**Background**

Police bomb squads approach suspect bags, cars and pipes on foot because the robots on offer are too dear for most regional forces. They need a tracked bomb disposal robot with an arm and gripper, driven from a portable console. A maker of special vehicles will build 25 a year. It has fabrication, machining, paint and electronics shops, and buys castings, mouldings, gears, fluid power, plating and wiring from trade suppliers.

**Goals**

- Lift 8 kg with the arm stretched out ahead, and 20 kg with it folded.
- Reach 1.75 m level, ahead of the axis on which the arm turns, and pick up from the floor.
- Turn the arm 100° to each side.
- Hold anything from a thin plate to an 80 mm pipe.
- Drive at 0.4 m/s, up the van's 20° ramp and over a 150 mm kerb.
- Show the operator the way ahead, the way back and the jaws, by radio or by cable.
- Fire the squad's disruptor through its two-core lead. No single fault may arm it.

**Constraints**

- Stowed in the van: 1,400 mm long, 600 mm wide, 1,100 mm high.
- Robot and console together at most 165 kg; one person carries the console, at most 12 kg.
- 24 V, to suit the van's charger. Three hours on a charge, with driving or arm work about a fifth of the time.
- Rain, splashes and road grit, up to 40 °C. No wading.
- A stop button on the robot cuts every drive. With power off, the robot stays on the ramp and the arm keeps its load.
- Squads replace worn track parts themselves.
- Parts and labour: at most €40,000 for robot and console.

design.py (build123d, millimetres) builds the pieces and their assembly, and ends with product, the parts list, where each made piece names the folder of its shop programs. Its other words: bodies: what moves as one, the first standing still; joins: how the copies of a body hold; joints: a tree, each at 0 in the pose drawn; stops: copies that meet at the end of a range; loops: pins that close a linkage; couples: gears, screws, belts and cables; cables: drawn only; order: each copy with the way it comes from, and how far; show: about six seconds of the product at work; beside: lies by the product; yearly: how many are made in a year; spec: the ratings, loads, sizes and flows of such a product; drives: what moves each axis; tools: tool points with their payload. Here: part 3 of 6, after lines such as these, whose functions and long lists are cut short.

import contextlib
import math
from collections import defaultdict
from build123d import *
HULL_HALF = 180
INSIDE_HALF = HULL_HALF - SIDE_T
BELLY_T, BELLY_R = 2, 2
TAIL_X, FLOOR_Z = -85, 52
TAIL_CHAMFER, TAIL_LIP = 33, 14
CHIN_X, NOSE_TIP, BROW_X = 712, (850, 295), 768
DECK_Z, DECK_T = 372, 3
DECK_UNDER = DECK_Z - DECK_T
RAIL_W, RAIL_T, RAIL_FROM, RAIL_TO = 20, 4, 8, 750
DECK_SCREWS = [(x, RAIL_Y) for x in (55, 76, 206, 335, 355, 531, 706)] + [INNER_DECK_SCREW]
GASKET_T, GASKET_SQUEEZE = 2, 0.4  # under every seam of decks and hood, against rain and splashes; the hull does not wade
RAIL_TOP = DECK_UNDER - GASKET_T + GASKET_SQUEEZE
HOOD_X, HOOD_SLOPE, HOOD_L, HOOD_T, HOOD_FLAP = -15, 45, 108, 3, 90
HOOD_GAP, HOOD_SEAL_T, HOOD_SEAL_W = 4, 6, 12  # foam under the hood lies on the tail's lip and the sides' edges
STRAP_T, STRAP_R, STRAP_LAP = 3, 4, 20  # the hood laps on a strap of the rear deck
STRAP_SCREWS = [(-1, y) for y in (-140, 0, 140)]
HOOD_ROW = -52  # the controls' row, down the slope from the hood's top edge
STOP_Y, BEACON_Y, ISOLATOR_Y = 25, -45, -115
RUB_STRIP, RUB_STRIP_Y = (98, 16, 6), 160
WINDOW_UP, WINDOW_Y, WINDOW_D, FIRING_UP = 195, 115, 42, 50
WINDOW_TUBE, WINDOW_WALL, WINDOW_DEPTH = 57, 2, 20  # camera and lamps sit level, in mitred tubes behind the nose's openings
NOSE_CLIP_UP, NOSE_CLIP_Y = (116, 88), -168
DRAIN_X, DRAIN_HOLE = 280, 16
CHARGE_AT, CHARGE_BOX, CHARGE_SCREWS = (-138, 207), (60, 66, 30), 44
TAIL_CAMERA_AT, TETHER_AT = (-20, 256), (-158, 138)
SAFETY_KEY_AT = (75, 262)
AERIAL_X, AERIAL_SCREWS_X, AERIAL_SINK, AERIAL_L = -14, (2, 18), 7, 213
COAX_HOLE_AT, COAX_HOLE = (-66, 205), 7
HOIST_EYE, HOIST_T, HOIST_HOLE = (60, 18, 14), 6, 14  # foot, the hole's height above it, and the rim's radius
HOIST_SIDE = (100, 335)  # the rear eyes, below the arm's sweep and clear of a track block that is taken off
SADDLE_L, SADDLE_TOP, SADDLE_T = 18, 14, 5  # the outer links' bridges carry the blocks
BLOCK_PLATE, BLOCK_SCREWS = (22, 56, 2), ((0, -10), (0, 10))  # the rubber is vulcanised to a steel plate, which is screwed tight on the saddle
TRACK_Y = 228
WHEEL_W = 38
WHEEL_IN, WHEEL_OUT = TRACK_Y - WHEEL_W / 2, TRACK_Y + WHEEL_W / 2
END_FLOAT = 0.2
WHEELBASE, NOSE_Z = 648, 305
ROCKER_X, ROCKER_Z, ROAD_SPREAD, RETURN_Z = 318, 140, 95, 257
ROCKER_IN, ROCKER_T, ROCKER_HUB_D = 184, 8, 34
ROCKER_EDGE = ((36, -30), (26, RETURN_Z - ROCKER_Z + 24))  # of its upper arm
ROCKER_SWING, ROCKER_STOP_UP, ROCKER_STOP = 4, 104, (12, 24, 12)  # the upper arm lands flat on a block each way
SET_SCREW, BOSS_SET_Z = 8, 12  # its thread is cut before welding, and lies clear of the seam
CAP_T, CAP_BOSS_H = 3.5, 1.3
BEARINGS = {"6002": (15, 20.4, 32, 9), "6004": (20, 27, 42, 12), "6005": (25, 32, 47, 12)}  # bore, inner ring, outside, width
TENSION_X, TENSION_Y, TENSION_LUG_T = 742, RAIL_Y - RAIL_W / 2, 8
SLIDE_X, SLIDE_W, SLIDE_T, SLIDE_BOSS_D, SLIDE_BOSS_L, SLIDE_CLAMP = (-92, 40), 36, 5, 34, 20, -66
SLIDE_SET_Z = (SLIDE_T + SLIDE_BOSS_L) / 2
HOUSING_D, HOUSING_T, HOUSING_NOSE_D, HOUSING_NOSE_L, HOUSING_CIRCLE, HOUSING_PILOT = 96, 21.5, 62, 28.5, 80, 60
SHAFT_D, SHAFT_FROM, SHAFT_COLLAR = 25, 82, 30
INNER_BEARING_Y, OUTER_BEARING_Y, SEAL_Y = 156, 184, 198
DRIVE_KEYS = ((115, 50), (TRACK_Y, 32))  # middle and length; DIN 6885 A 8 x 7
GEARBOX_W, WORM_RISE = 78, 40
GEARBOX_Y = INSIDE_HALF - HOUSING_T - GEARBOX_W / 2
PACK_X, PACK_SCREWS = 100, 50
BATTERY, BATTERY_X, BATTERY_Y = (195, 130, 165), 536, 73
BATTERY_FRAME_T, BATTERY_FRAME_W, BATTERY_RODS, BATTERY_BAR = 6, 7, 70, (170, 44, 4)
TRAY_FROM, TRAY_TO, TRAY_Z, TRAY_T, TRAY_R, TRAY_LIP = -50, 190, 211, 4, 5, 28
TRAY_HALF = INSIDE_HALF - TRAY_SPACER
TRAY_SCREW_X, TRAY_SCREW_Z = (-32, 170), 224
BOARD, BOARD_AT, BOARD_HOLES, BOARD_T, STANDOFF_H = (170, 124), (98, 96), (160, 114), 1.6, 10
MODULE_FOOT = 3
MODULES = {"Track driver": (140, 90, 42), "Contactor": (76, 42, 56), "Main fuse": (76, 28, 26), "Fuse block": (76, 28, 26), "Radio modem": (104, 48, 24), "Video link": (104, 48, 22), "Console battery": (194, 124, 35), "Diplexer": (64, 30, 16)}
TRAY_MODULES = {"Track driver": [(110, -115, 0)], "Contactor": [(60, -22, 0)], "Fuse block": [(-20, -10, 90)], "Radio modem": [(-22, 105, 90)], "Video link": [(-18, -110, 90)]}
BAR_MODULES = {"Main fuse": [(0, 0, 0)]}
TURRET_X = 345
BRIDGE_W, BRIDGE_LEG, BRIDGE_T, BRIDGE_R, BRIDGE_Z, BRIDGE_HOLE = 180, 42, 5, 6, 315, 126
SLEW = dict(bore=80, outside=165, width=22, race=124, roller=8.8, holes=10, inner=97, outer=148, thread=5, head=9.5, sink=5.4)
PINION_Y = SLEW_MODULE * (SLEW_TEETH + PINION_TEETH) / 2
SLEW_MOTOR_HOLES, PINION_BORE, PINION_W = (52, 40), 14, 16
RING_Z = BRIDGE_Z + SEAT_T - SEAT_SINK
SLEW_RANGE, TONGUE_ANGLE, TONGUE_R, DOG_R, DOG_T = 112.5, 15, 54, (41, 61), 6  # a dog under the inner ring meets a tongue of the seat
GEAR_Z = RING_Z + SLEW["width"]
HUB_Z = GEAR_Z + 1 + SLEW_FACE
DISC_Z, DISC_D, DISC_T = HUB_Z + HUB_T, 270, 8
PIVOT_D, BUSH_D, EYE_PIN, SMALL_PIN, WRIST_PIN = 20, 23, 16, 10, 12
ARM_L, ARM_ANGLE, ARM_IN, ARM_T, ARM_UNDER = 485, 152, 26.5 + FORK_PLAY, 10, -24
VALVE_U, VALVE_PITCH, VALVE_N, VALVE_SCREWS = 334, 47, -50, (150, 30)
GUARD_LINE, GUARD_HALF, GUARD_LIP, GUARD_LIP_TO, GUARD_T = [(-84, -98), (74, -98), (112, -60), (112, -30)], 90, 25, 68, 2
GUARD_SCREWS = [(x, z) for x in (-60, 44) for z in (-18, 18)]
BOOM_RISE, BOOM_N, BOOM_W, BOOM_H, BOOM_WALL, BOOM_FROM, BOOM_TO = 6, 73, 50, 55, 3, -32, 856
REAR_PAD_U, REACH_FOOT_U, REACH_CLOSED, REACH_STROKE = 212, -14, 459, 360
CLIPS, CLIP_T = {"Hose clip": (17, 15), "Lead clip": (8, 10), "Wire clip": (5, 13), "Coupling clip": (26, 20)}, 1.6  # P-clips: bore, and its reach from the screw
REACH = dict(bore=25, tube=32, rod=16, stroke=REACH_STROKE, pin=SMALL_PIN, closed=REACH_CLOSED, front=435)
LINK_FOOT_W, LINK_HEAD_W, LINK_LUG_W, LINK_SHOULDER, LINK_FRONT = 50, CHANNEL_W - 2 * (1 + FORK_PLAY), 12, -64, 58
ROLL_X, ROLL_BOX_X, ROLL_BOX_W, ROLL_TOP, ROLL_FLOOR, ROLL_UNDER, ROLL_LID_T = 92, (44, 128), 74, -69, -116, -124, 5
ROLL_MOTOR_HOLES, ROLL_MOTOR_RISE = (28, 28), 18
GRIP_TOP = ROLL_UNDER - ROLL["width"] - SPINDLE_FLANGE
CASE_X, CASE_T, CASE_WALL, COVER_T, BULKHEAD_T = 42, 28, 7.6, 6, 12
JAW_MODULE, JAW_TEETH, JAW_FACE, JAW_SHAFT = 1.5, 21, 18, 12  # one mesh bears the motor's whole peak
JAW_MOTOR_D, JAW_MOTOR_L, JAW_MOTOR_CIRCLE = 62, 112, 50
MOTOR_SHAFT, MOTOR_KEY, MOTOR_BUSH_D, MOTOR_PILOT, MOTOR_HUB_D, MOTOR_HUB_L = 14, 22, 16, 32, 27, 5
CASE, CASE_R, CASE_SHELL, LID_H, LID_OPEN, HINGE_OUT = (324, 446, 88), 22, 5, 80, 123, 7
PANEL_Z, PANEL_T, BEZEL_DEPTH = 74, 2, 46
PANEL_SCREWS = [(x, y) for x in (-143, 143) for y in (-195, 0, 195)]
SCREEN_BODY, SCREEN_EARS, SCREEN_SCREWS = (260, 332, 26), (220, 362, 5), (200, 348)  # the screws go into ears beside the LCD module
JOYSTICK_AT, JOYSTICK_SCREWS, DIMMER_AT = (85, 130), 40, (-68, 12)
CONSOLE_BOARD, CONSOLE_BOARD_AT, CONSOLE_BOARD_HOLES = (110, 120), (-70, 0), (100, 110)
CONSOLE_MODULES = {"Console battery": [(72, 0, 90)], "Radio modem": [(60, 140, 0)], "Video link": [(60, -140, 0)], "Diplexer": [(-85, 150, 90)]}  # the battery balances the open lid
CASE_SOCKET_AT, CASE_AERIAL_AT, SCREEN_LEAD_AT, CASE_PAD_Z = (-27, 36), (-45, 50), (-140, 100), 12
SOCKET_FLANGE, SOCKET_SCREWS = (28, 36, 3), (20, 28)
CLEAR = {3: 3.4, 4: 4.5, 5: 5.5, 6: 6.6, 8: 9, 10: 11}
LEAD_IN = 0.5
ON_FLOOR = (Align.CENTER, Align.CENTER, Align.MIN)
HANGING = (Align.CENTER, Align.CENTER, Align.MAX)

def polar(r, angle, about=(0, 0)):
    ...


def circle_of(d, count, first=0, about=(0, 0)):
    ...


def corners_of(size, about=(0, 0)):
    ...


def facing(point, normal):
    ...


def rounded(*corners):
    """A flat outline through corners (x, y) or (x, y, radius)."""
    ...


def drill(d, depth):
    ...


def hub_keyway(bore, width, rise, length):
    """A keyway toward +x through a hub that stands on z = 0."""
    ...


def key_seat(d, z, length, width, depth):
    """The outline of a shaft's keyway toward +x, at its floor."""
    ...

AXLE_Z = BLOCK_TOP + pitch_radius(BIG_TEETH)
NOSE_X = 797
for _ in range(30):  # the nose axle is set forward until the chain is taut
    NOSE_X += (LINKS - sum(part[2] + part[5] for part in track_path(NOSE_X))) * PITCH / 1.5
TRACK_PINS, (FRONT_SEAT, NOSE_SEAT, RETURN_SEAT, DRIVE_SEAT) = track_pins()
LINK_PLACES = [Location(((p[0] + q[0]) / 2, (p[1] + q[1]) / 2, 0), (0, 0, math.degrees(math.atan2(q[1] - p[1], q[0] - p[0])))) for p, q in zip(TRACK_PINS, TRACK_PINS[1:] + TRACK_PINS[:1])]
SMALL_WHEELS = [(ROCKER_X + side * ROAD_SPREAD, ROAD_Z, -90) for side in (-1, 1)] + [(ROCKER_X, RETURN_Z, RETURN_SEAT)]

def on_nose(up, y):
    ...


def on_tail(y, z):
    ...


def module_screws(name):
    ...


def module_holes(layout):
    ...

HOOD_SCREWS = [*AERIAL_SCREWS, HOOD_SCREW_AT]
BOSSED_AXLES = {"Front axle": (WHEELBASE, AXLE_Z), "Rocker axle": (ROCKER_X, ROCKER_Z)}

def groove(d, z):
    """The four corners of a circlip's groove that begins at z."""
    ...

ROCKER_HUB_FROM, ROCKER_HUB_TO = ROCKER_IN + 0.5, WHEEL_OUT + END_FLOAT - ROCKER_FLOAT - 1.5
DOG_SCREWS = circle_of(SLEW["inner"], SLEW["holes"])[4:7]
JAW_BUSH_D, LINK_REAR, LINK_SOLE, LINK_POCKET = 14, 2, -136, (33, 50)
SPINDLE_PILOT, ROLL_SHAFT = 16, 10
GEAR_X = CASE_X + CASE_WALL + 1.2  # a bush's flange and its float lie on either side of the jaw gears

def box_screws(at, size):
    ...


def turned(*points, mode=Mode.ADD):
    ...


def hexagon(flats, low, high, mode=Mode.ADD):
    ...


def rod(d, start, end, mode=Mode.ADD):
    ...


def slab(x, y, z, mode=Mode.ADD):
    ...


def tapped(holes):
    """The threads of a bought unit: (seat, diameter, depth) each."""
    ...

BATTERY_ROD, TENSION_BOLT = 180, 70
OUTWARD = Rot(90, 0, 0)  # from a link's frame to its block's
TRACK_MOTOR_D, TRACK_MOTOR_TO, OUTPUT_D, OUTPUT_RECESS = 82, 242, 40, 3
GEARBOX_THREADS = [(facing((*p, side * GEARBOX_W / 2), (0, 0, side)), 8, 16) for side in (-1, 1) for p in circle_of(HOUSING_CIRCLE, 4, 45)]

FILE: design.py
def make_track_gearmotor():
    half = GEARBOX_W / 2
    with BuildPart() as motor:
        extrude(rounded((-48, -48, 22), (52, -48, 22), (52, 72, 4), (-48, 72, 10)), amount=half, both=True)
        rod(62, (52, WORM_RISE, 0), (66, WORM_RISE, 0))
        rod(TRACK_MOTOR_D, (66, WORM_RISE, 0), (200, WORM_RISE, 0))
        rod(TRACK_MOTOR_D - 8, (200, WORM_RISE, 0), (TRACK_MOTOR_TO, WORM_RISE, 0))  # the brake
        Cylinder(OUTPUT_D / 2 + 0.05, GEARBOX_W, mode=Mode.SUBTRACT)
        Cylinder(36.2, 24.2, mode=Mode.SUBTRACT)
        for side in (-1, 1):
            rod(HOUSING_PILOT, (0, 0, side * half), (0, 0, side * (half - OUTPUT_RECESS)), Mode.SUBTRACT)
        tapped(GEARBOX_THREADS)
    return motor.part


def make_track_worm_wheel():
    length = GEARBOX_W - 2 * OUTPUT_RECESS
    with BuildPart() as wheel:
        Cylinder(OUTPUT_D / 2, length)
        Cylinder(36, 24)
        Cylinder(SHAFT_D / 2, length, mode=Mode.SUBTRACT)
        with Locations((0, 0, -length / 2)):
            hub_keyway(SHAFT_D, 8, 3.3, length)
    return wheel.part


def output_shaft(collar, shoulder, d, end):
    """A gearmotor's output: its wheel lies in the case below z = 0."""
    turned((0, -20), (collar / 2 + 4, -20), (collar / 2 + 4, -8), (collar / 2, -8), (collar / 2, shoulder), (d / 2, shoulder), (d / 2, end - LEAD_IN), (d / 2 - LEAD_IN, end), (0, end))


def output_room(collar, pilot):
    turned((0, -20.1), (collar / 2 + 4.2, -20.1), (collar / 2 + 4.2, -7.9), (collar / 2 + 0.05, -7.9), (collar / 2 + 0.05, pilot), (0, pilot), mode=Mode.SUBTRACT)


def fitted_key(d, z, length, width):
    extrude(key_seat(d, z, length, width, 0.6 * width), amount=width, dir=(1, 0, 0))


SLEW_MOTOR_THREADS = [(Pos(*p), 6, 12) for p in corners_of(SLEW_MOTOR_HOLES)]
PINION_SEAT = GEAR_Z - 2 - BRIDGE_Z + BRIDGE_T
SLEW_MOTOR_AXIS, SLEW_MOTOR_END = (50, -36), -150


def make_turret_gearmotor():
    x, z = SLEW_MOTOR_AXIS
    with BuildPart() as motor:
        extrude(rounded((-34, -28, 6), (x + 28, -28, 6), (x + 28, 28, 6), (-34, 28, 6)), amount=-64)
        rod(26, (0, 0, 0), (0, 0, 4))
        rod(54, (x, -28, z), (x, SLEW_MOTOR_END + 18, z))
        rod(42, (x, SLEW_MOTOR_END + 18, z), (x, SLEW_MOTOR_END, z))  # the encoder
        output_room(20, 4)
        tapped(SLEW_MOTOR_THREADS)
    return motor.part


def make_turret_motor_shaft():
    top = PINION_SEAT + PINION_W
    with BuildPart() as shaft:
        output_shaft(20, PINION_SEAT, PINION_BORE, top + 3)
        turned(*groove(PINION_BORE, top), mode=Mode.SUBTRACT)
        fitted_key(PINION_BORE, PINION_SEAT + PINION_W / 2, 14, 5)
    return shaft.part


ROLL_MOTOR_THREADS = [(facing((*p, 0), (0, 0, -1)), 4, 9) for p in corners_of(ROLL_MOTOR_HOLES)]
ROLL_MOTOR_END = LINK_FRONT - LINK_POCKET[1] + 2 - ROLL_X
ROLL_SHAFT_L, ROLL_MOTOR_H = ROLL_FLOOR - GRIP_TOP + 2, 38


def make_roll_gearmotor():
    rear = LINK_FRONT + 1 - ROLL_X
    with BuildPart() as motor:
        extrude(rounded((rear, -23, 3), (26, -23, 8), (26, 23, 8), (rear, 23, 3)), amount=ROLL_MOTOR_H)
        rod(32, (rear, 0, ROLL_MOTOR_RISE), (ROLL_MOTOR_END, 0, ROLL_MOTOR_RISE))
        with Locations(Rot(180, 0, 0)):
            output_room(14, 0)
        tapped(ROLL_MOTOR_THREADS)
    return motor.part


def make_roll_motor_shaft():
    with BuildPart() as shaft:
        output_shaft(14, 4.8, ROLL_SHAFT, ROLL_SHAFT_L)
        fitted_key(ROLL_SHAFT, 15, 16, 3)
        rod(5, (0, 0, -20), (0, 0, ROLL_SHAFT_L), Mode.SUBTRACT)
    return shaft.part


JAW_MOTOR_THREADS = [(Pos(*p), 5, 11) for p in circle_of(JAW_MOTOR_CIRCLE, 3)]
JAW_MOTOR_CAP = 9


def make_jaw_gearmotor():
    r, end, pilot = JAW_MOTOR_D / 2, JAW_MOTOR_CAP - JAW_MOTOR_L, MOTOR_PILOT / 2 - 0.02
    with BuildPart() as motor:
        turned((0, end), (r, end), (r, -1), (r - 1, 0), (pilot, 0), (pilot, 3 - LEAD_IN), (pilot - LEAD_IN, 3), (0, 3))
        output_room(17, 3)
        tapped(JAW_MOTOR_THREADS)
    return motor.part


def make_jaw_motor_cap():
    r = JAW_MOTOR_D / 2
    with BuildPart() as cap:
        turned((0, -JAW_MOTOR_L), (r, -JAW_MOTOR_L, 2), (r, JAW_MOTOR_CAP - JAW_MOTOR_L), (0, JAW_MOTOR_CAP - JAW_MOTOR_L))
    return cap.part


def make_jaw_motor_shaft():
    seat = GEAR_X - CASE_X - MOTOR_HUB_L
    with BuildPart() as shaft:
        output_shaft(17, seat, MOTOR_SHAFT - 0.02, CASE_T + COVER_T - 1)
        fitted_key(MOTOR_SHAFT, seat + (MOTOR_HUB_L + JAW_FACE) / 2, MOTOR_KEY, 5)
    return shaft.part


# ---------------------------------------------------------------- hydraulics

PORT, PORT_DEPTH, ELBOW_RISE, ELBOW_REACH, PISTON_L = 10, 9, 15, 20, 16  # M10 x 1
SWEPT_RISE, SWEPT_REACH, SWEPT_R = 32, 36, 12  # the wrist cylinder's elbows of bent tube


def eye_radius(size):
    return size["pin"] - (size["pin"] > 12)


def cylinder_ports(size):
    return [Pos(x, size["tube"] / 2 + size["boss"], 0) * Rot(-90, 0, 0) for x in size["ports"]]


def cylinder_bores(size):
    rod(size["bore"], (eye_radius(size) + 12, 0, 0), (size["front"] - 14, 0, 0), Mode.SUBTRACT)
    rod(size["rod"] + 0.1, (size["front"] - 14, 0, 0), (size["front"], 0, 0), Mode.SUBTRACT)
    Cylinder(size["pin"] / 2, 100, mode=Mode.SUBTRACT)


def make_barrel(size):
    """x runs from the foot's pin toward the rod; the ports face +y."""
    half, eye, front = size["tube"] / 2, eye_radius(size), size["front"]
    block = Plane.YZ * rounded(*[(i * half, j * half, 4) for i, j in ((-1, -1), (1, -1), (1, 1), (-1, 1))])
    with BuildPart() as barrel:
        extrude(rounded((-eye, -eye, eye), (eye + 5, -eye), (eye + 5, eye), (-eye, eye, eye)), amount=size["foot"] / 2, both=True)
        rod(size["tube"] - 1, (eye + 5, 0, 0), (front, 0, 0))
        extrude(Pos(eye + 5, 0, 0) * block, amount=size["ports"][0] + 7 - eye, dir=(1, 0, 0))
        extrude(Pos(front, 0, 0) * block, amount=front - size["ports"][1] + 12, dir=(-1, 0, 0))
        if "ribs" in size:
            spacing, d = size["ribs"]
            for y, z in corners_of((spacing, spacing)):
                rod(d, (eye + 5, y, z), (front, y, z))
                rod(d - 2, (front, y, z), (front + 2, y, z))  # the tie rod's nut
        for port in cylinder_ports(size):
            rod(16, (port.position.X, 0, 0), port.position)
        cylinder_bores(size)
        tapped([(port, PORT, PORT_DEPTH) for port in cylinder_ports(size)] + [(port, 4, size["boss"] + 8) for port in cylinder_ports(size)])
    return barrel.part


def make_piston_rod(size, width, slot=0):
    """x runs from the foot toward the rod's pin, which is the origin."""
    eye, piston = eye_radius(size), eye_radius(size) + 13 - size["closed"]
    neck = 26 if slot else eye
    with BuildPart() as ram:
        extrude(rounded((-neck, -eye, 3), (eye, -eye, eye), (eye, eye, eye), (-neck, eye, 3)), amount=width / 2, both=True)
        rod(size["rod"], (piston, 0, 0), (2 - neck, 0, 0))
        rod(size["bore"] - 0.1, (piston, 0, 0), (piston + PISTON_L, 0, 0))
        if slot:
            slab((-18, eye), (-eye, eye), (-slot / 2, slot / 2), Mode.SUBTRACT)
        Cylinder(size["pin"] / 2 + 0.02, width, mode=Mode.SUBTRACT)
    return ram.part


REACH_PORTS = [Pos(BOOM_FROM - REACH_FOOT_U, 0, side * 11) * Rot(0, -90, 0) * Rot(0, 0, side * 75 - 90) for side in (-1, 1)]


def make_reach_barrel():
    """Its foot closes the boom's heel, and holds both ports."""
    w, h = BOOM_W / 2 - BOOM_WALL - 0.2, BOOM_H / 2 - BOOM_WALL - 0.2
    with BuildPart() as barrel:
        slab((BOOM_FROM - REACH_FOOT_U, 20), (-h, h), (-w, w))
        rod(REACH["tube"], (20, 0, 0), (REACH["front"], 0, 0))
        cylinder_bores(REACH)
        tapped([(port, PORT, PORT_DEPTH) for port in REACH_PORTS])
    return barrel.part


def make_hose_fitting(ways):
    with BuildPart() as fitting:
        turned((0, 1 - PORT_DEPTH), (PORT / 2, 1 - PORT_DEPTH), (PORT / 2, 0), (6.5, 0), (6.5, ELBOW_RISE + 7, 3), (0, ELBOW_RISE + 7))
        hexagon(14, 0, 6)
        for way in ways:
            rod(10, (0, 0, ELBOW_RISE), (way * 11, 0, ELBOW_RISE))
            rod(12, (way * 11, 0, ELBOW_RISE), (way * ELBOW_REACH, 0, ELBOW_RISE))
            rod(4, (0, 0, ELBOW_RISE), (way * ELBOW_REACH, 0, ELBOW_RISE), Mode.SUBTRACT)
        rod(3, (0, 0, -PORT_DEPTH), (0, 0, ELBOW_RISE), Mode.SUBTRACT)
    return fitting.part


def make_wrist_elbow():
    with BuildLine(Plane.XZ) as way:
        FilletPolyline((0, 1 - PORT_DEPTH), (0, SWEPT_RISE), (SWEPT_REACH, SWEPT_RISE), radius=SWEPT_R)
    with BuildPart() as fitting:
        rod(PORT, (0, 0, 1 - PORT_DEPTH), (0, 0, 0))
        hexagon(14, 0, 14)
        rod(11, (SWEPT_R + 2, 0, SWEPT_RISE), (SWEPT_REACH, 0, SWEPT_RISE))  # the ferrule
        for d, mode in ((7, Mode.ADD), (4, Mode.SUBTRACT)):
            with BuildSketch(Plane.XY.offset(1 - PORT_DEPTH)):
                Circle(d / 2)
            sweep(path=way.wire(), mode=mode)
    return fitting.part


PACK_BLOCK, PACK_AXIS_Z = (60, 120, 125), 64
PACK_PORTS = [Pos(0, side * 30, PACK_BLOCK[2]) for side in (-1, 1)]
PACK_THREADS = [(facing((0, side * PACK_SCREWS / 2, 0), (0, 0, -1)), 8, 18) for side in (-1, 1)]


def make_power_pack():
    half = PACK_BLOCK[0] / 2
    with BuildPart() as pack:
        Box(*PACK_BLOCK, align=ON_FLOOR)
        with Locations(Pos(0, 0, PACK_AXIS_Z) * Rot(0, 90, 0)):
            turned((0, -half), (0, -145), (50, -145, 8), (50, -half))  # the motor
            turned((0, half), (58, half), (58, 140, 14), (0, 140))  # the tank
        rod(24, (105, 0, PACK_AXIS_Z), (105, 0, PACK_AXIS_Z + 72))
        tapped(PACK_THREADS + [(port, PORT, PORT_DEPTH) for port in PACK_PORTS])
    return pack.part


# The valve bank: x along the lower arm, y toward its web, z to the robot's left.
MANIFOLD, NIPPLE_L, COIL_D, VALVE_H, VALVE_HALF, COIL_TO = (200, ARM_UNDER - VALVE_N, 60), 12, 43, 48, 34, 88
PORT_ROW = -MANIFOLD[1] / 2
SUPPLY_NIPPLES, FOLD_NIPPLES = ([facing((-MANIFOLD[0] / 2, PORT_ROW, side * z), (-1, 0, 0)) for side in (-1, 1)] for z in (21, 7))
BOOM_NIPPLES = [facing((MANIFOLD[0] / 2, PORT_ROW, z), (1, 0, 0)) for z in (-21, -7, 7, 21)]
LIFT_NIPPLES = [Pos(x, PORT_ROW, MANIFOLD[2] / 2) for x in (-85, -58)]
RELIEF_PITCH, RELIEF_STEM, FLOW_COIL_D, FLOW_COIL = 38, (12, 28), 35, (10, 50)
RELIEF_SEATS = [facing(((k - 1.5) * RELIEF_PITCH, PORT_ROW, -MANIFOLD[2] / 2), (0, 0, -1)) for k in range(4)]
FLOW_SEAT = Pos(0, PORT_ROW, MANIFOLD[2] / 2)
MANIFOLD_THREADS = [(Pos(x, 0, z) * Rot(-90, 0, 0), 6, 13) for x, z in corners_of(VALVE_SCREWS)]


def make_valve_manifold():
    with BuildPart() as manifold:
        Box(*MANIFOLD, align=(Align.CENTER, Align.MAX, Align.CENTER))
        with Locations(*SUPPLY_NIPPLES, *FOLD_NIPPLES, *BOOM_NIPPLES, *LIFT_NIPPLES):
            Cylinder(6, NIPPLE_L, align=ON_FLOOR)
        with Locations(*RELIEF_SEATS):
            drill(*RELIEF_STEM)
        tapped(MANIFOLD_THREADS)
    return manifold.part


def make_valve():
    with BuildPart() as valve:
        Box(VALVE_PITCH - 2, VALVE_H, 2 * VALVE_HALF)
        Cylinder(10, 2 * COIL_TO)
        with Locations((0, 0, 0), Rot(180, 0, 0)):
            turned((0, COIL_TO), (16, COIL_TO), (16, COIL_TO + 8), (14, COIL_TO + 10), (9, COIL_TO + 10), (9, COIL_TO + 2), (0, COIL_TO + 2))
    return valve.part


def make_valve_coil():
    with BuildPart() as coil:
        turned((10, VALVE_HALF), (COIL_D / 2, VALVE_HALF), (COIL_D / 2, COIL_TO, 2), (10, COIL_TO))
    return coil.part


def make_relief_valve():
    """A cartridge in the manifold, with its adjuster and lock nut."""
    with BuildPart() as relief:
        Cylinder(RELIEF_STEM[0] / 2, RELIEF_STEM[1], align=HANGING)
        hexagon(19, 0, 9)
        turned((0, 9), (8, 9), (8, 16, 1), (4, 16), (4, 25, 0.5), (0, 25))
        hexagon(13, 16, 21)
    return relief.part


def make_flow_valve():
    r, (low, high) = FLOW_COIL_D / 2, FLOW_COIL
    with BuildPart() as valve:
        hexagon(22, 0, low)
        turned((0, low), (r, low), (r, high, 2), (0, high))
        hexagon(17, high, high + 7)
    return valve.part


TERMINAL_X, TERMINAL_Y = (GUARD_LINE[0][0], 66), (GUARD_LINE[0][1] + GUARD_T, -MANIFOLD[1] - VALVE_H)

TERMINAL_THREADS = [(facing((x, TERMINAL_Y[0], z), (0, -1, 0)), 4, 8) for x, z in GUARD_SCREWS]


def make_terminal_box():
    with BuildPart() as box:
        slab(TERMINAL_X, TERMINAL_Y, (-MANIFOLD[2] / 2, MANIFOLD[2] / 2))
        tapped(TERMINAL_THREADS)
    return box.part


def make_clip(name):
    """What it holds runs along x; the screw is at the origin."""
    bore, reach = CLIPS[name]
    r = bore / 2 + CLIP_T
    with BuildPart() as clip:
        rod(2 * r, (-6, reach, r), (6, reach, r))
        slab((-6, 6), (-6, reach - 2), (0, CLIP_T))
        rod(bore, (-6, reach, r), (6, reach, r), Mode.SUBTRACT)
        Cylinder(CLEAR[3] / 2, 2 * CLIP_T, mode=Mode.SUBTRACT)
    return clip.part


# ---------------------------------------------------------------- electrics

TERMINALS, TERMINAL_H = [(side * 76, 42) for side in (-1, 1)], 10


def make_battery():
    with BuildPart() as battery:
        with BuildSketch():
            RectangleRounded(*BATTERY[:2], 6)
        extrude(amount=BATTERY[2])
        with Locations(*[(*p, BATTERY[2]) for p in TERMINALS]):
            Cylinder(8, TERMINAL_H, align=ON_FLOOR)
    return battery.part


def make_module(name, fins=0, studs=0):
    """A boxed unit with a foot at each end."""
    length, width, high = MODULES[name]
    top = high - (12 if fins or studs else 0)
    with BuildPart() as module:
        with BuildSketch():
            RectangleRounded(length, width, 3)
            with Locations(*module_screws(name)):
                Circle(CLEAR[4] / 2, mode=Mode.SUBTRACT)
        extrude(amount=MODULE_FOOT)
        Box(length - 24, width, top, align=ON_FLOOR)
        with Locations((0, 0, top)):
            if fins:
                with GridLocations(0, (width - 3) / (fins - 1), 1, fins):
                    Box(length - 24, 3, high - top, align=ON_FLOOR)
            if studs:
                with GridLocations(28, 0, studs, 1):
                    Cylinder(6, high - top, align=ON_FLOOR)
    return module.part


# Units that sit in one hole: thread, pitch, length behind the face, and the half section in front of it.
PANEL_UNITS = {
    "Stop button": (22, 1.5, 45, [(15, 0), (15, 11), (10, 11), (10, 19), (28, 19), (28, 27, 5), (14, 34, 40), (0, 34)]),
    "Beacon": (22, 1.5, 30, [(27, 0), (27, 7), (24, 7), (22, 36, 16), (0, 36)]),
    "Isolator": (22, 1.5, 45, [(27, 0), (27, 9, 3), (17, 9), (15, 28, 4), (0, 28)]),
    "Safety key": (22, 1.5, 45, [(15, 0), (15, 9, 1), (9, 9), (9, 12, 1), (0, 12)]),  # with its key out
    "Lamp": (WINDOW_D, 1.5, 36, [(25, 0), (25, 3), (23, 5), (19, 5), (19, 2), (0, 3)]),
    "Nose camera": (WINDOW_D, 1.5, 40, [(25, 0), (25, 3), (23, 5), (17, 5), (15, 1), (0, 1)]),
    "Socket": (16, 1.5, 14, [(12, 0), (12, 3), (10, 3), (10, 13), (7.5, 13), (7.5, 5), (0, 5)]),
    "Firing socket": (16, 1.5, 14, [(11, 0), (11, 3), (9, 3), (9, 7, 1), (0, 7)]),
    "Tail camera": (10, 1.5, 9, [(9, 0), (9, 5), (16, 8), (16, 42), (13.5, 42), (13.5, 38), (0, 38)]),
    "Gripper camera": (6, 1, 8, [(11, 0), (11, 22), (9, 22), (9, 19), (0, 19)]),
    "Aerial": (10, 1.5, 14, [(7.5, 0), (7.5, 24), (5, 34), (4, AERIAL_L, 3), (0, AERIAL_L)]),
    "Wrist aerial": (5, 0.8, ROLL_LID_T, [(4, 0), (4, 8), (1.5, 14), (1.5, 96), (2.5, 97), (2.5, 102, 1.5), (0, 102)]),
    "Dimmer": (22, 1.5, 24, [(15, 0), (15, 5), (13, 5), (12, 20, 2), (0, 20)]),
}
PANEL_NUTS = {10: (1.5, 14, 3, 2.3), 12: (1, 14, 2, 1), 16: (1.5, 19, 2.8, 2.7), 22: (1.5, 27, 3, 7), WINDOW_D: (1.5, 48, 5, 26)}  # pitch, flats, height, grams


def make_panel_unit(name):
    d, _, length, front = PANEL_UNITS[name]
    with BuildPart() as unit:
        turned((0, -length), (d / 2 - LEAD_IN, -length), (d / 2, LEAD_IN - length), (d / 2, 0), *front)
        if name == "Isolator":
            Box(12, 46, 30, align=ON_FLOOR)
        if name == "Safety key":
            Box(8, 2, 12, align=ON_FLOOR, mode=Mode.SUBTRACT)
    return unit.part


SENDER, COUPLING_L = (20, 30, 5), 108


def make_video_sender():
    with BuildPart() as sender:
        Box(*SENDER, align=ON_FLOOR)
    return sender.part


def make_lead_coupling():
    r, end = CLIPS["Coupling clip"][0] / 2, COUPLING_L / 2
    with BuildPart() as coupling:
        turned((0, -end), (9, -end), (r, 14 - end), (r, end - 14), (9, end), (0, end))
    return coupling.part


CHARGE_THREADS = [(facing((side * CHARGE_SCREWS / 2, 0, 0), (0, 0, -1)), 4, 9) for side in (-1, 1)]


def make_charge_socket():
    with BuildPart() as socket:
        with BuildSketch():
            RectangleRounded(*CHARGE_BOX[:2], 6)
        extrude(amount=CHARGE_BOX[2] - 6)
        with Locations((0, 0, CHARGE_BOX[2] - 6)):
            Cylinder(26, 6, align=ON_FLOOR)  # its flap
        Cylinder(9.8, 8, align=HANGING)
        tapped(CHARGE_THREADS)
    return socket.part


# ---------------------------------------------------------------- console's bought parts

HINGE_X = -CASE[0] / 2 - HINGE_OUT
HINGE_Y, KNUCKLE_W, LATCH_Y, CASE_RIM = 130, 24, 145, 8
CASE_LUG_AT, CASE_LUG_D, CASE_LUG_Z = (178, -230), 26, (56, 72)  # a strap's eye, at one front corner
CASE_THREADS = [(Pos(*p, PANEL_Z), 4, 12) for p in PANEL_SCREWS] + [(Pos(*p, CASE_PAD_Z), 4, 8) for p in module_holes(CONSOLE_MODULES)]
CASE_THREADS += [(Pos(*p, CASE_PAD_Z), 3, 8) for p in corners_of(CONSOLE_BOARD_HOLES, CONSOLE_BOARD_AT)]
SOCKET_SEAT = Pos(CASE_SOCKET_AT[0], -CASE[1] / 2, CASE_SOCKET_AT[1]) * Rot(90, 0, 0)
SOCKET_THREADS = [(SOCKET_SEAT * Pos(*p), 3, CASE_SHELL) for p in corners_of(SOCKET_SCREWS)]
LID_THREADS = [(facing((*p, BEZEL_DEPTH), (0, 0, -1)), 4, 12) for p in PANEL_SCREWS if p[1]]


def case_shell(rim, floor):
    """One half of the case, open at z = rim."""
    way = 1 if rim > floor else -1
    outline = lambda inset, z: Pos(0, 0, z) * rounded(*[(i * (CASE[0] / 2 - inset), j * (CASE[1] / 2 - inset), CASE_R - inset) for i, j in ((-1, -1), (1, -1), (1, 1), (-1, 1))])
    shell = extrude(outline(0, rim), amount=abs(rim - floor), dir=(0, 0, -way))
    fillet(shell.edges().filter_by_position(Axis.Z, floor, floor), 11)
    extrude(outline(-3, rim), amount=CASE_RIM, dir=(0, 0, -way))
    extrude(outline(CASE_SHELL, rim), amount=abs(rim - floor) - CASE_SHELL, dir=(0, 0, -way), mode=Mode.SUBTRACT)


def wall_boss(x, y, z):
    slab(sorted((x - math.copysign(7, x), math.copysign(CASE[0] / 2 - 2, x))), (y - 8, y + 8), z)


def make_case_base():
    front, top = CASE[0] / 2, CASE[2]
    rest = [polar(HINGE_OUT, LID_OPEN, polar(run, LID_OPEN + 90, (HINGE_X, top))) for run in (14, 28)]
    with BuildPart() as base:
        case_shell(top, 0)
        for x, y in PANEL_SCREWS:
            wall_boss(x, y, (CASE_SHELL, PANEL_Z))
        for seat, _, _ in CASE_THREADS[len(PANEL_SCREWS) :]:
            rod(12, seat.position, (seat.position.X, seat.position.Y, 1))
        for side in (-1, 1):
            for y in (side * HINGE_Y - KNUCKLE_W, side * HINGE_Y + KNUCKLE_W):
                extrude(Plane.XZ.offset(-y) * rounded((HINGE_X - 3.8, top + 3.8, 3.8), (HINGE_X - 3.8, top - 10), (1 - front, top - 26), (1 - front, top - 4), (HINGE_X + 3.8, top - 4), (HINGE_X + 3.8, top + 3.8, 3.8)), amount=KNUCKLE_W / 2 - 0.2, both=True)
            rod(4, (HINGE_X, side * HINGE_Y - KNUCKLE_W, top), (HINGE_X, side * HINGE_Y + KNUCKLE_W, top))
            extrude(Plane.XZ.offset(side * 60) * rounded((1 - front, top - 10), *rest, (1 - front, top - 50)), amount=10, both=True)  # the open lid rests on these
            extrude(Plane.XZ.offset(side * LATCH_Y) * rounded((front - 1, 24), (front + 22, 46, 6), (front + 22, top - 2, 4), (front - 1, top - 2)), amount=42, both=True)
        extrude(Plane.YZ.offset(front - 1) * rounded((-70, 70), (-70, 16, 16), (70, 16, 16), (70, 70), (54, 70), (54, 34, 5), (-54, 34, 5), (-54, 70)), amount=14, dir=(1, 0, 0))  # the handle, folded down
        with BuildSketch(Plane.XY.offset(CASE_LUG_Z[0])):
            with Locations(CASE_LUG_AT):
                Circle(CASE_LUG_D / 2)
                Rectangle(CASE_LUG_D + CASE_RIM, CASE_LUG_D, rotation=150, align=(Align.MIN, Align.CENTER))
                Circle(5, mode=Mode.SUBTRACT)
            RectangleRounded(CASE[0] - 2, CASE[1] - 2, CASE_R - 1, mode=Mode.SUBTRACT)
        extrude(amount=CASE_LUG_Z[1] - CASE_LUG_Z[0])
        with Locations(SOCKET_SEAT):
            drill(16.3, CASE_SHELL)
        with Locations(facing((CASE_AERIAL_AT[0], CASE[1] / 2, CASE_AERIAL_AT[1]), (0, 1, 0))):
            drill(10.3, CASE_SHELL)
        tapped(CASE_THREADS + SOCKET_THREADS)
    return base.part


def make_case_lid():
    front = CASE[0] / 2
    with BuildPart() as lid:
        case_shell(0, LID_H)
        for seat, _, _ in LID_THREADS:
            wall_boss(seat.position.X, seat.position.Y, (BEZEL_DEPTH, LID_H - CASE_SHELL))
        for side in (-1, 1):
            extrude(Plane.XZ.offset(-side * HINGE_Y) * rounded((HINGE_X - 3.8, -3.8, 3.8), (HINGE_X + 3.8, -3.8, 3.8), (HINGE_X + 3.8, 1), (1 - front, 1), (1 - front, 20), (HINGE_X - 3.8, 4)), amount=KNUCKLE_W / 2, both=True)
            rod(4.2, (HINGE_X, side * HINGE_Y - KNUCKLE_W, 0), (HINGE_X, side * HINGE_Y + KNUCKLE_W, 0), Mode.SUBTRACT)
            extrude(Plane.XZ.offset(side * LATCH_Y) * rounded((front - 1, 2), (front + 26, 2, 5), (front + 26, 40, 10), (front - 1, 62)), amount=38, both=True)
            slab((20 - front, front - 20), (side * LATCH_Y - 14, side * LATCH_Y + 14), (LID_H - 1, LID_H + 4))
        tapped(LID_THREADS)
    return lid.part


SCREEN_THREADS = [(facing((*p, 0), (0, 0, -1)), 4, SCREEN_EARS[2]) for p in corners_of(SCREEN_SCREWS)]


def make_screen():
    with BuildPart() as screen:
        Box(*SCREEN_BODY, align=ON_FLOOR)
        Box(*SCREEN_EARS, align=ON_FLOOR)
        tapped(SCREEN_THREADS)
    return screen.part


TOGGLE_BUSH, TOGGLE_DEPTH = 12, 20


def make_toggle(lever):
    with BuildPart() as toggle:
        Box(29, 19, TOGGLE_DEPTH, align=HANGING)
        turned((0, 0), (6, 0), (6, TOGGLE_BUSH), (2, TOGGLE_BUSH), (lever / 2, TOGGLE_BUSH + 17.5, 0.35 * lever), (0, TOGGLE_BUSH + 17.5))
    return toggle.part


JOYSTICK_THREADS, JOYSTICK_DEPTH = [(Pos(*p), 4, 9) for p in corners_of((JOYSTICK_SCREWS,) * 2)], 26


def make_joystick():
    with BuildPart() as joystick:
        Box(50, 50, JOYSTICK_DEPTH, align=HANGING)
        turned((0, 0), (19, 0), (19, 6), (14, 9), (14, 12), (9, 15), (9, 18), (4, 21), (4, 32), (8, 38), (9, 54, 6), (0, 54))
        tapped(JOYSTICK_THREADS)
    return joystick.part


def box_threads(size):
    return [(facing((*p, 0), (0, 0, -1)), 4, 7.5) for p in box_screws((0, 0), size)]


def make_panel_box(size, window, knobs):
    with BuildPart() as box:
        with BuildSketch():
            RectangleRounded(*size[:2], 5)
        extrude(amount=size[2])
        if window:
            with Locations((0, size[1] / 4 - 4, size[2])):
                Box(*window, 1, align=HANGING, mode=Mode.SUBTRACT)
        for y, d in knobs:
            rod(d, (0, y, size[2]), (0, y, size[2] + 9))
        tapped(box_threads(size))
    return box.part


def make_console_socket():
    with BuildPart() as socket:
        with BuildSketch():
            RectangleRounded(*SOCKET_FLANGE[:2], 3)
            with Locations(*corners_of(SOCKET_SCREWS)):
                Circle(CLEAR[3] / 2, mode=Mode.SUBTRACT)
        extrude(amount=SOCKET_FLANGE[2])
        add(make_panel_unit("Socket"))
    return socket.part


CASE_AERIAL_STUD = 12


def make_console_aerial():
    with BuildPart() as aerial:
        turned((0, -CASE_AERIAL_STUD), (5, -CASE_AERIAL_STUD), (5, 0), (11, 0), (11, 32, 4), (0, 32))
        with Locations(Pos(0, 0, 19) * Rot(-90, 0, 0)):
            turned((0, 0), (8, 0), (8, 30), (13, 34), (13, 62, 6), (0, 62))
    return aerial.part


# ---------------------------------------------------------------- putting it together

places, bodies, joins, order, joints, couples, stops, screw_kinds = defaultdict(list), defaultdict(list), [], [], [], [], [], {}
open_steps = [order]
WORLD, UPRIGHT, OVER = Location(), Rot(90, 0, 0), Rot(180, 0, 0)
SIDES = {"right": -1, "left": 1}
SCREW_NAMES = {"ISO4762": "Cap screw", "ISO7380": "Button screw", "ISO10642": "Countersunk screw"}
CAP, BUTTON, SUNK = SCREW_NAMES


def point(frame, x=0, y=0, z=0):
    return [round(v, 4) for v in (frame * Pos(x, y, z)).position]


def heading(frame, x=0, y=0, z=0):
    return [round(v, 6) for v in (frame * Pos(x, y, z)).position - frame.position]


def copy_of(name, body, place):
    places[name].append(place)
    bodies[body].append(f"{name}-{len(places[name])}")
    return bodies[body][-1]


def way_out(frame, out):
    """out: a distance along the frame's z, or moves in its axes, from the fitted place outward."""
    if isinstance(out, list):
        return {"path": [heading(frame, *move) for move in out]}
    return {"from": heading(frame, z=math.copysign(1, out)), "travel": abs(out)} if out else {}


def put(name, body, *spots, out=0, frame=None, join=None, to=()):
    """Fits a copy at each spot; those that come from the same side share a step."""
    copies, steps = [], []
    for spot in spots:
        copies.append(copy_of(name, body, spot))
        way = way_out(frame or spot, out)
        same = [step for step in steps if {**step, "put": 0} == {**way, "put": 0}]
        same[0]["put"].append(copies[-1]) if same else steps.append({"put": [copies[-1]], **way})
    open_steps[-1] += steps
    joins.extend([copy, other, join] for copy in copies for other in to)
    return copies


def put_unit(frame, out, *parts):
    """Fits the parts (name, body, place) of one bought unit together."""
    copies = [copy_of(*part) for part in parts]
    open_steps[-1].append({"put": copies, **way_out(frame, out)})
    return copies


@contextlib.contextmanager
def built_aside(name, frame, out):
    open_steps.append([])
    yield
    steps = open_steps.pop()
    open_steps[-1] += [{"group": name, "steps": steps}, {"put": [f"@{name}"], **way_out(frame, out)}]


def screws(standard, d, length, body, *seats, clear=6):
    name = f"{SCREW_NAMES[standard]} M{d}x{length}"
    screw_kinds[name] = f"{standard} M{d}x{length}"
    return put(name, body, *seats, out=length + clear)


def circlip(d, body, seat, shaft, out=8):
    return put(f"Circlip {d}", body, seat, out=out, join="snap", to=shaft)


def hinge(name, on, moves, frame, sense=1, **more):
    joints.append({"name": name, "type": "hinge", "on": on, "moves": moves, "at": point(frame), "axis": heading(frame, z=sense), **more})


def slide(name, on, moves, frame, span):
    joints.append({"name": name, "type": "slide", "on": on, "moves": moves, "at": point(frame), "axis": heading(frame, x=1), "range": span})


def toward(side):
    """Keeps z, or turns it over."""
    return WORLD if side > 0 else OVER


def across(side, x, z, turn=0):
    """A frame on the hull's middle plane whose z points out through one side."""
    return Pos(x, 0, z) * UPRIGHT * Rot(0, 0, turn) * toward(-side)


def up(z):
    return Pos(0, 0, z)


def panel_unit(name, body, seat, wall, nut):
    put(name, body, seat, out=PANEL_UNITS[name][2] + 10)
    put(nut, body, seat * up(-wall) * OVER, out=PANEL_UNITS[name][2] + 2)


def p_clips(name, body, length, *seats):
    clips = put(name, body, *seats, out=20)
    screws(BUTTON, 3, length, body, *[seat * up(CLIP_T) for seat in seats])
    return clips


def rocker_stop_seat(side, end):
    """Against the rocker's upper arm at one end of its swing."""
    (x0, y0), (x1, y1) = ROCKER_EDGE
    lean = math.atan2(x0 - x1, y1 - y0)
    edge = Pos(-end * (x0 - (ROCKER_STOP_UP - y0) * math.tan(lean)), ROCKER_STOP_UP) * Rot(0, 0, -end * math.degrees(lean))
    return ROCKER_PIVOTS[side] * Rot(0, 0, end * ROCKER_SWING) * edge * Pos(-end * ROCKER_STOP[0] / 2, 0, HULL_HALF + ROCKER_STOP[2] / 2)


def axle_boss_seat(side, at):
    return across(side, *at, 90) * up(INSIDE_HALF) * OVER


def hull_side(name, seat, welded_to):
    """A side takes its nuts, bosses and stops while it lies flat."""
    side = SIDES[name]
    with built_aside(f"{name} hull side", WORLD, [(0, side * 60, 0)]):
        wall = put("Hull side", "hull", seat, join="weld", to=welded_to)
        put("Weld nut M5", "hull", *[across(side, *p) * up(INSIDE_HALF) * OVER for p in HOOD_SCREWS], out=20, join="weld", to=wall)
        put("Weld nut M8", "hull", across(side, NOSE_X + SLIDE_CLAMP, NOSE_Z) * up(INSIDE_HALF) * OVER, out=20, join="weld", to=wall)
        put("Axle boss", "hull", *[axle_boss_seat(side, at) for at in BOSSED_AXLES.values()], out=20, join="weld", to=wall)
        rocker_stops[name] = put("Rocker stop", "hull", *[rocker_stop_seat(side, end) for end in (-1, 1)], out=20, join="weld", to=wall)
    return wall


# Every screw outside the console goes in with medium thread locker, which is not listed as a join

# ---- The hull is MIG welded and coated, then takes its lamps and sockets
ROCKER_PIVOTS, rocker_stops = {side: Pos(ROCKER_X, 0, ROCKER_Z) * Rot(0, 0, 90 + side * 90) * UPRIGHT for side in SIDES.values()}, {}
belly = put("Hull belly", "hull", WORLD)
WINDOWS = {y: Pos(*point(on_nose(WINDOW_UP, y), z=-BELLY_T)) * Rot(0, 90, 0) * up(-WINDOW_DEPTH) for y in (-WINDOW_Y, 0, WINDOW_Y)}
for seat in WINDOWS.values():
    put("Window seat", "hull", seat * up(-WINDOW_WALL), out=-60, join="weld", to=put("Window tube", "hull", seat, out=-90, join="weld", to=belly))
FLOOR = up(FLOOR_Z + BELLY_T)
put("Battery frame", "hull", FLOOR * Pos(BATTERY_X, 0), out=330, join="weld", to=belly)
hull_sides = hull_side("right", UPRIGHT * up(INSIDE_HALF), belly)
BRIDGE = Pos(TURRET_X, 0, BRIDGE_Z)
bridge = put("Turret bridge", "hull", BRIDGE, out=120, join="weld", to=hull_sides)
slewing_seat = put("Slewing seat", "hull", BRIDGE, out=80, join="weld", to=bridge)
hull_sides += hull_side("left", UPRIGHT * up(-HULL_HALF), belly + bridge)
BROW = Pos((BROW_X + NOSE_TIP[0]) / 2, 0, (DECK_Z + NOSE_TIP[1]) / 2) * UPRIGHT * Rot(0, 0, math.degrees(math.atan2(NOSE_TIP[1] - DECK_Z, NOSE_TIP[0] - BROW_X)))
brow_rail = put("Brow rail", "hull", Pos(RAIL_TO, 0, RAIL_TOP - RAIL_T), out=[(-30, 0, 0), (0, 0, 30)], join="weld", to=hull_sides + belly)
for side, wall in zip(SIDES.values(), hull_sides):
    lug = put("Tension lug", "hull", Pos(TENSION_X + TENSION_LUG_T / 2, side * TENSION_Y, NOSE_Z) * Rot(0, 90, 0) * toward(side), out=[(0, 0, 100)], frame=WORLD, join="weld", to=[wall])
    put("Deck rail", "hull", up(RAIL_TOP - RAIL_T / 2) * toward(side) * up(-RAIL_T / 2), out=30, frame=WORLD, join="weld", to=[wall, *lug])
    put("Hoisting eye", "hull", across(side, *HOIST_SIDE, 90) * up(HULL_HALF) * UPRIGHT, out=[(0, 30, 0)], join="weld", to=[wall])
    put("Hoisting eye", "hull", BROW * up(side * (INSIDE_HALF - HOIST_T / 2)), out=[(0, 30, 0)], join="weld", to=belly)
for y, seat in WINDOWS.items():
    panel_unit("Lamp" if y else "Nose camera", "hull", seat, WINDOW_WALL, "Panel nut M42")
for side, wall in zip(SIDES.values(), hull_sides):
    put("Coax grommet", "hull", across(side, *COAX_HOLE_AT) * up(INSIDE_HALF), out=10, join="snap", to=[wall])
put("Drain plug", "hull", FLOOR * Pos(DRAIN_X, 0) * OVER, out=10, join="snap", to=belly)
panel_unit("Firing socket", "hull", on_nose(FIRING_UP, 0), BELLY_T, "Panel nut M16")
NOSE_CLIPS = [on_nose(rise, NOSE_CLIP_Y) * up(-BELLY_T) * Rot(0, 180, 0) for rise in NOSE_CLIP_UP]
FROM_THE_NOSE = [heading(NOSE_CLIPS[0], z=20), (0, 60, 0), (-90, 0, 0), (0, 0, 280)]
put("Wire clip", "hull", *NOSE_CLIPS, out=FROM_THE_NOSE, frame=WORLD)
screws(BUTTON, 3, 10, "hull", *[on_nose(rise, NOSE_CLIP_Y) for rise in NOSE_CLIP_UP])
put("Lock nut M3", "hull", *[seat * up(CLIP_T) for seat in NOSE_CLIPS], out=FROM_THE_NOSE, frame=WORLD)
panel_unit("Socket", "hull", on_tail(*TETHER_AT), BELLY_T, "Panel nut M16")
panel_unit("Tail camera", "hull", on_tail(*TAIL_CAMERA_AT), BELLY_T, "Panel nut M10")
put("Charge socket", "hull", on_tail(*CHARGE_AT), out=20)
screws(BUTTON, 4, 10, "hull", *[on_tail(*CHARGE_AT) * seat * up(BELLY_T) for seat, _, _ in CHARGE_THREADS], clear=2 * TAIL_LIP)

# ---- The turret's motor hangs under the bridge
SLEW_MOTOR = BRIDGE * Pos(0, PINION_Y, -BRIDGE_T)
PINION = SLEW_MOTOR * Rot(0, 0, -90)
with built_aside("turret drive", WORLD, [(0, 0, -95), (-220, 0, 0), (0, 0, 260)]):
    slew_motor = put_unit(WORLD, 0, ("Turret gearmotor", "hull", SLEW_MOTOR), ("Turret motor shaft", "turret pinion", PINION))
    pinion = put("Turret pinion", "turret pinion", PINION * up(PINION_SEAT), out=30)
    circlip(PINION_BORE, "turret pinion", PINION * up(PINION_SEAT + PINION_W), slew_motor[1:])
screws(BUTTON, 6, 16, "hull", *[SLEW_MOTOR * seat * up(BRIDGE_T) for seat, _, _ in SLEW_MOTOR_THREADS])


def ball_bearing(size, seat, out, inner_body, outer_body, housing):
    rings = put_unit(seat, out, (f"Bearing {size} inner ring", inner_body, seat), (f"Bearing {size} outer ring", outer_body, seat))
    joins.append([rings[1], *housing, "press"])
    return rings[0]


def key_at(frame, d, z, depth):
    return frame * Pos(d / 2 - depth, 0, z) * Rot(0, 90, 0)


# ---- Each track drive is built on the bench and goes in from inside. No press force passes through the balls: the outer bearing goes
# on the shaft by its inner ring, then into the housing by its outer ring, and the inner bearing is pushed home by both rings at once.
track_motors = {}
for name, side in SIDES.items():
    body, axis, turning = f"{name} drive", across(side, 0, AXLE_Z), across(side, 0, AXLE_Z, DRIVE_SEAT)
    with built_aside(body, WORLD, [(0, -side * 100, 0), (0, 0, 340)]):
        housing = put("Bearing housing", "hull", axis * up(INSIDE_HALF))
        with built_aside(f"{name} drive shaft", axis, 130):
            shaft = put("Drive shaft", body, turning)
            rings = [ball_bearing("6005", axis * up(OUTER_BEARING_Y), -120, body, "hull", housing)]
        rings += [ball_bearing("6005", axis * up(INNER_BEARING_Y), -90, body, "hull", housing)]
        joins += [[ring, *shaft, "press"] for ring in rings]
        put("Shaft seal", "hull", axis * up(SEAL_Y), out=55, join="press", to=housing)
        circlip(SHAFT_D, body, turning * up(INNER_BEARING_Y) * OVER, shaft, 80)
        put("Key 8x7x50", body, key_at(turning, SHAFT_D, DRIVE_KEYS[0][0], 4), out=45)
        track_motors[name] = put_unit(axis, -85, ("Track gearmotor", "hull", Pos(0, side * GEARBOX_Y, AXLE_Z) * UPRIGHT), ("Track worm wheel", body, turning * up(GEARBOX_Y)))
    screws(BUTTON, 8, 35, "hull", *[axis * Pos(*p, HULL_HALF) for p in circle_of(HOUSING_CIRCLE, 4, 45)])
    hinge(f"{name} track", "hull", body, axis * up(TRACK_Y), side)

# ---- Axles, power pack, batteries and electrics
for name, at in BOSSED_AXLES.items():
    axle = put(name, "hull", across(-1, *at), out=2 * WHEEL_OUT)
    circlip(SHAFT_D, "hull", across(-1, *at) * up(HULL_HALF), axle, 75)
    for side in SIDES.values():
        seat = axle_boss_seat(side, at) * facing((SHAFT_D / 2 + SET_SCREW, 0, BOSS_SET_Z), (1, 0, 0))
        put("Set screw", "hull", seat, out=[heading(seat, z=14), (BATTERY_X - at[0], -side * 40, 0), (0, 0, 280)], frame=WORLD)
axle = put("Nose axle", "hull", across(-1, NOSE_X, NOSE_Z), out=2 * WHEEL_OUT)
for side in SIDES.values():
    seat = across(side, NOSE_X, NOSE_Z) * up(HULL_HALF)
    put("Nose slide", "hull", seat, out=75)
    put("Washer M8", "hull", seat * Pos(SLIDE_CLAMP, 0, SLIDE_T), out=10)
    screws(BUTTON, 8, 16, "hull", seat * Pos(SLIDE_CLAMP, 0, SLIDE_T + 1.6))
    put("Set screw", "hull", seat * facing((PIVOT_D / 2 + SET_SCREW, 0, SLIDE_SET_Z), (1, 0, 0)), out=14)
circlip(PIVOT_D, "hull", across(-1, NOSE_X, NOSE_Z) * up(HULL_HALF + SLIDE_BOSS_L), axle, 55)
for side in SIDES.values():
    jack = Pos(0, side * TENSION_Y, NOSE_Z) * Rot(0, -90, 0)
    with built_aside(f"tension bolt {side + 2}", WORLD, [(-70, 0, 0), (0, -side * 40, 0), (0, 0, 120)]):
        put("Tension bolt", "hull", jack * up(TENSION_BOLT + PIVOT_D / 2 - NOSE_X))
        put("Nut M8", "hull", jack * up(-TENSION_X), out=-60)

PACK = FLOOR * Pos(PACK_X, 0)
put("Power pack", "hull", PACK, out=330)
screws(BUTTON, 8, 16, "hull", *[PACK * seat * up(BELLY_T) for seat, _, _ in PACK_THREADS])
put("Hose elbow", "hull", *[PACK * port for port in PACK_PORTS], out=15)
BATTERIES = [FLOOR * Pos(BATTERY_X, 0) * Rot(0, 0, turn) * Pos(0, BATTERY_Y) for turn in (180, 0)]
BATTERY_TOP = FLOOR * Pos(BATTERY_X, 0, BATTERY[2])
put("Battery", "hull", *BATTERIES, out=330)
put("Battery rod", "hull", *[FLOOR * Pos(BATTERY_X + side * BATTERY_RODS, 0, BATTERY_ROD + 0.5) for side in (-1, 1)], out=330)
put("Battery bar", "hull", BATTERY_TOP, out=160)
put("Lock nut M6", "hull", *[BATTERY_TOP * Pos(side * BATTERY_RODS, 0, BATTERY_BAR[2]) for side in (-1, 1)], out=20)


def fit_modules(body, floor, layout):
    for name, spots in layout.items():
        seats = [floor * Pos(x, y) * Rot(0, 0, turn) for x, y, turn in spots]
        put(name, body, *seats, out=120)
        screws(BUTTON, 4, 8, body, *[seat * Pos(*p, MODULE_FOOT) for seat in seats for p in module_screws(name)])


BAR_TOP, TRAY = BATTERY_TOP * up(BATTERY_BAR[2]), up(TRAY_Z)
fit_modules("hull", BAR_TOP, BAR_MODULES)
with built_aside("tray", WORLD, [(45, 0, 0), (0, 0, 98), (-345, 0, 0)]):
    put("Electronics tray", "hull", TRAY)
    fit_modules("hull", TRAY, TRAY_MODULES)
    put("Standoff", "hull", *[TRAY * Pos(*p) for p in corners_of(BOARD_HOLES, BOARD_AT)], out=15)
    put("Controller board", "hull", TRAY * Pos(*BOARD_AT, STANDOFF_H), out=60)
    screws(BUTTON, 3, 6, "hull", *[TRAY * Pos(*p, STANDOFF_H + BOARD_T) for p in corners_of(BOARD_HOLES, BOARD_AT)])
for side in SIDES.values():
    axes = [across(side, x, TRAY_SCREW_Z) for x in TRAY_SCREW_X]
    put("Tray spacer", "hull", *[axis * up(TRAY_HALF) for axis in axes], out=[(0, 0, 36), (0, -side * 25, 0), (0, 0, 130)], frame=WORLD)
    screws(BUTTON, 4, 12, "hull", *[axis * up(HULL_HALF) for axis in axes])
panel_unit("Safety key", "hull", on_tail(*SAFETY_KEY_AT), BELLY_T, "Panel nut M22")


# ---- Running gear
def capped(cap, body, axis, d, length, seat=WHEEL_OUT + END_FLOAT, standard=BUTTON):
    put(cap, body, axis * up(seat), out=20)
    screws(standard, d, length, body, axis * up(seat + CAP_BOSS_H + CAP_T))


def idler(name, body, carrier, side, x, z, turn, bearing, cap, *screw):
    middle = across(side, x, z, turn) * up(TRACK_Y)
    with built_aside(body, middle, 60):
        wheel = put(name, body, middle)
        for face in (-1, 1):
            ball_bearing(bearing, middle * toward(face) * up(WHEEL_W / 2 - BEARINGS[bearing][3]), 20, carrier, body, wheel)
    capped(cap, carrier, across(side, x, z), *screw)
    hinge(body, carrier, body, middle, side)
    return body, wheel[0]


for name, side in SIDES.items():
    rocker, pivot = f"{name} rocker", ROCKER_PIVOTS[side]
    with built_aside(rocker, pivot, 80):
        plate = put("Rocker plate", rocker, pivot * up(ROCKER_IN))
        hub = put("Rocker hub", rocker, pivot * up(ROCKER_HUB_FROM), out=20, join="weld", to=plate)
        put("Wheel stub", rocker, *[across(side, x, z) * up(ROCKER_IN + ROCKER_T) for x, z, _ in SMALL_WHEELS], out=20, join="weld", to=plate)
        put("Bush 20", rocker, pivot * up(ROCKER_HUB_TO), pivot * up(ROCKER_HUB_FROM) * OVER, out=20, join="press", to=hub)
    capped("Rocker cap", "hull", pivot, 8, 20)
    hinge(rocker, "hull", rocker, pivot * up(TRACK_Y), side, range=[-ROCKER_SWING, ROCKER_SWING], holds_by="load")
    stops += [{"joint": rocker, "at": side * end * ROCKER_SWING, "between": [*plate, stop]} for end, stop in zip((-1, 1), rocker_stops[name])]
    wheels = [idler("Small sprocket", f"{name} {place} wheel", rocker, side, *wheel, "6002", "Small cap", 6, 16) for place, wheel in zip(("rear road", "front road", "return"), SMALL_WHEELS)]
    wheels += [idler("Front sprocket", f"{name} front wheel", "hull", side, WHEELBASE, AXLE_Z, FRONT_SEAT, "6004", "Front cap", 8, 20)]
    wheels += [idler("Nose sprocket", f"{name} nose wheel", "hull", side, NOSE_X, NOSE_Z, NOSE_SEAT, "6002", "Nose cap", 6, 16)]
    turning = across(side, 0, AXLE_Z, DRIVE_SEAT)
    put("Key 8x7x32", f"{name} drive", key_at(turning, SHAFT_D, DRIVE_KEYS[1][0], 4), out=20)
    driver = put("Drive sprocket", f"{name} drive", turning * up(TRACK_Y), out=50)
    capped("Drive cap", f"{name} drive", turning, 10, 20, WHEEL_OUT, CAP)
    track = Pos(0, side * TRACK_Y, 0) * UPRIGHT
    chain = copy_of("Track chain", "hull", track)
    order.append({"put": [chain], "in_place": "wound"})
    couples += [{"follows": joint, "drive": f"{name} track", "between": [wheel, *driver], "belt": chain} for joint, wheel in wheels]
BLOCKS = [Pos(0, side * TRACK_Y, 0) * UPRIGHT * place * OUTWARD * up(SADDLE_TOP) for side in SIDES.values() for place in LINK_PLACES[::2]]
for k, block in enumerate(BLOCKS):
    with built_aside(f"track block {k + 1}", block, 30):
        put("Track block", "hull", block, out=10, join="overmould", to=put("Block plate", "hull", block))
put("Block screw", "hull", *[block * Pos(*p, BLOCK_PLATE[2]) for block in BLOCKS for p in BLOCK_SCREWS], out=32)

# ---- Turret
INNER_RING = Pos(TURRET_X, 0, RING_Z)
RING = INNER_RING * Rot(0, 0, 90)
with built_aside("slewing ring", WORLD, 80):
    put_unit(WORLD, 0, ("Slewing outer ring", "hull", RING), ("Slewing inner ring", "turret", INNER_RING))
    dog = put("Turret dog", "turret", INNER_RING * up(-DOG_T), out=-20)
    screws(CAP, 5, 14, "turret", *[INNER_RING * Pos(*p, -DOG_T) * OVER for p in DOG_SCREWS])
screws(CAP, 5, 25, "hull", *[RING * Pos(*p, SLEW["width"] - SLEW["sink"]) for p in circle_of(SLEW["outer"], SLEW["holes"])])
TURRET = Pos(TURRET_X, 0, 0)
slew_gear = put("Turret gear", "turret", TURRET * up(GEAR_Z), out=50)
turret_hub = put("Turret hub", "turret", TURRET * up(HUB_Z), out=30)
screws(CAP, 5, 35, "turret", *[TURRET * Pos(*p, DISC_Z - 6) for p in circle_of(SLEW["inner"], SLEW["holes"])])

# ---- Decks and hood close the hull
put("Brow gasket", "hull", Pos(RAIL_TO, 0, RAIL_TOP), out=[(-4, 0, 0), (0, 0, 20)], join="glue", to=brow_rail)
put("Deck gasket", "hull", *[up(RAIL_TOP + GASKET_T / 2) * toward(side) * up(-GASKET_T / 2) for side in SIDES.values()], out=20, frame=WORLD)
put("Front deck", "hull", up(DECK_UNDER), out=140)
with built_aside("rear deck", WORLD, 140):
    strap = put("Hood strap", "hull", WORLD)
    put("Hood gasket", "hull", WORLD, out=20, join="glue", to=strap)
    put("Rear deck", "hull", up(DECK_UNDER), out=20)
    screws(BUTTON, 4, 16, "hull", *[Pos(*p, DECK_Z) for p in STRAP_SCREWS])
    put("Lock nut M4", "hull", *[Pos(*p, RAIL_TOP - STRAP_T) * OVER for p in STRAP_SCREWS], out=14)
screws(BUTTON, 5, 10, "hull", *[Pos(x, side * y, DECK_Z) for side in SIDES.values() for x, y in DECK_SCREWS])
HOOD = Pos(HOOD_X, 0, DECK_Z) * Rot(0, -HOOD_SLOPE, 0)
with built_aside("hood", HOOD, 120):
    hood = put("Hood", "hull", HOOD)
    put("Hood seal", "hull", HOOD * up(-HOOD_T - HOOD_SEAL_T), out=-HOOD_FLAP, join="glue", to=hood)
    put("Rub strip", "hull", *[HOOD * Pos(-HOOD_L / 2, side * RUB_STRIP_Y) for side in (-1, 1)], out=10, join="glue", to=hood)
    for name, y in (("Stop button", STOP_Y), ("Beacon", BEACON_Y), ("Isolator", ISOLATOR_Y)):
        panel_unit(name, "hull", HOOD * Pos(HOOD_ROW, y), HOOD_T, "Panel nut M22")
AERIALS = {}
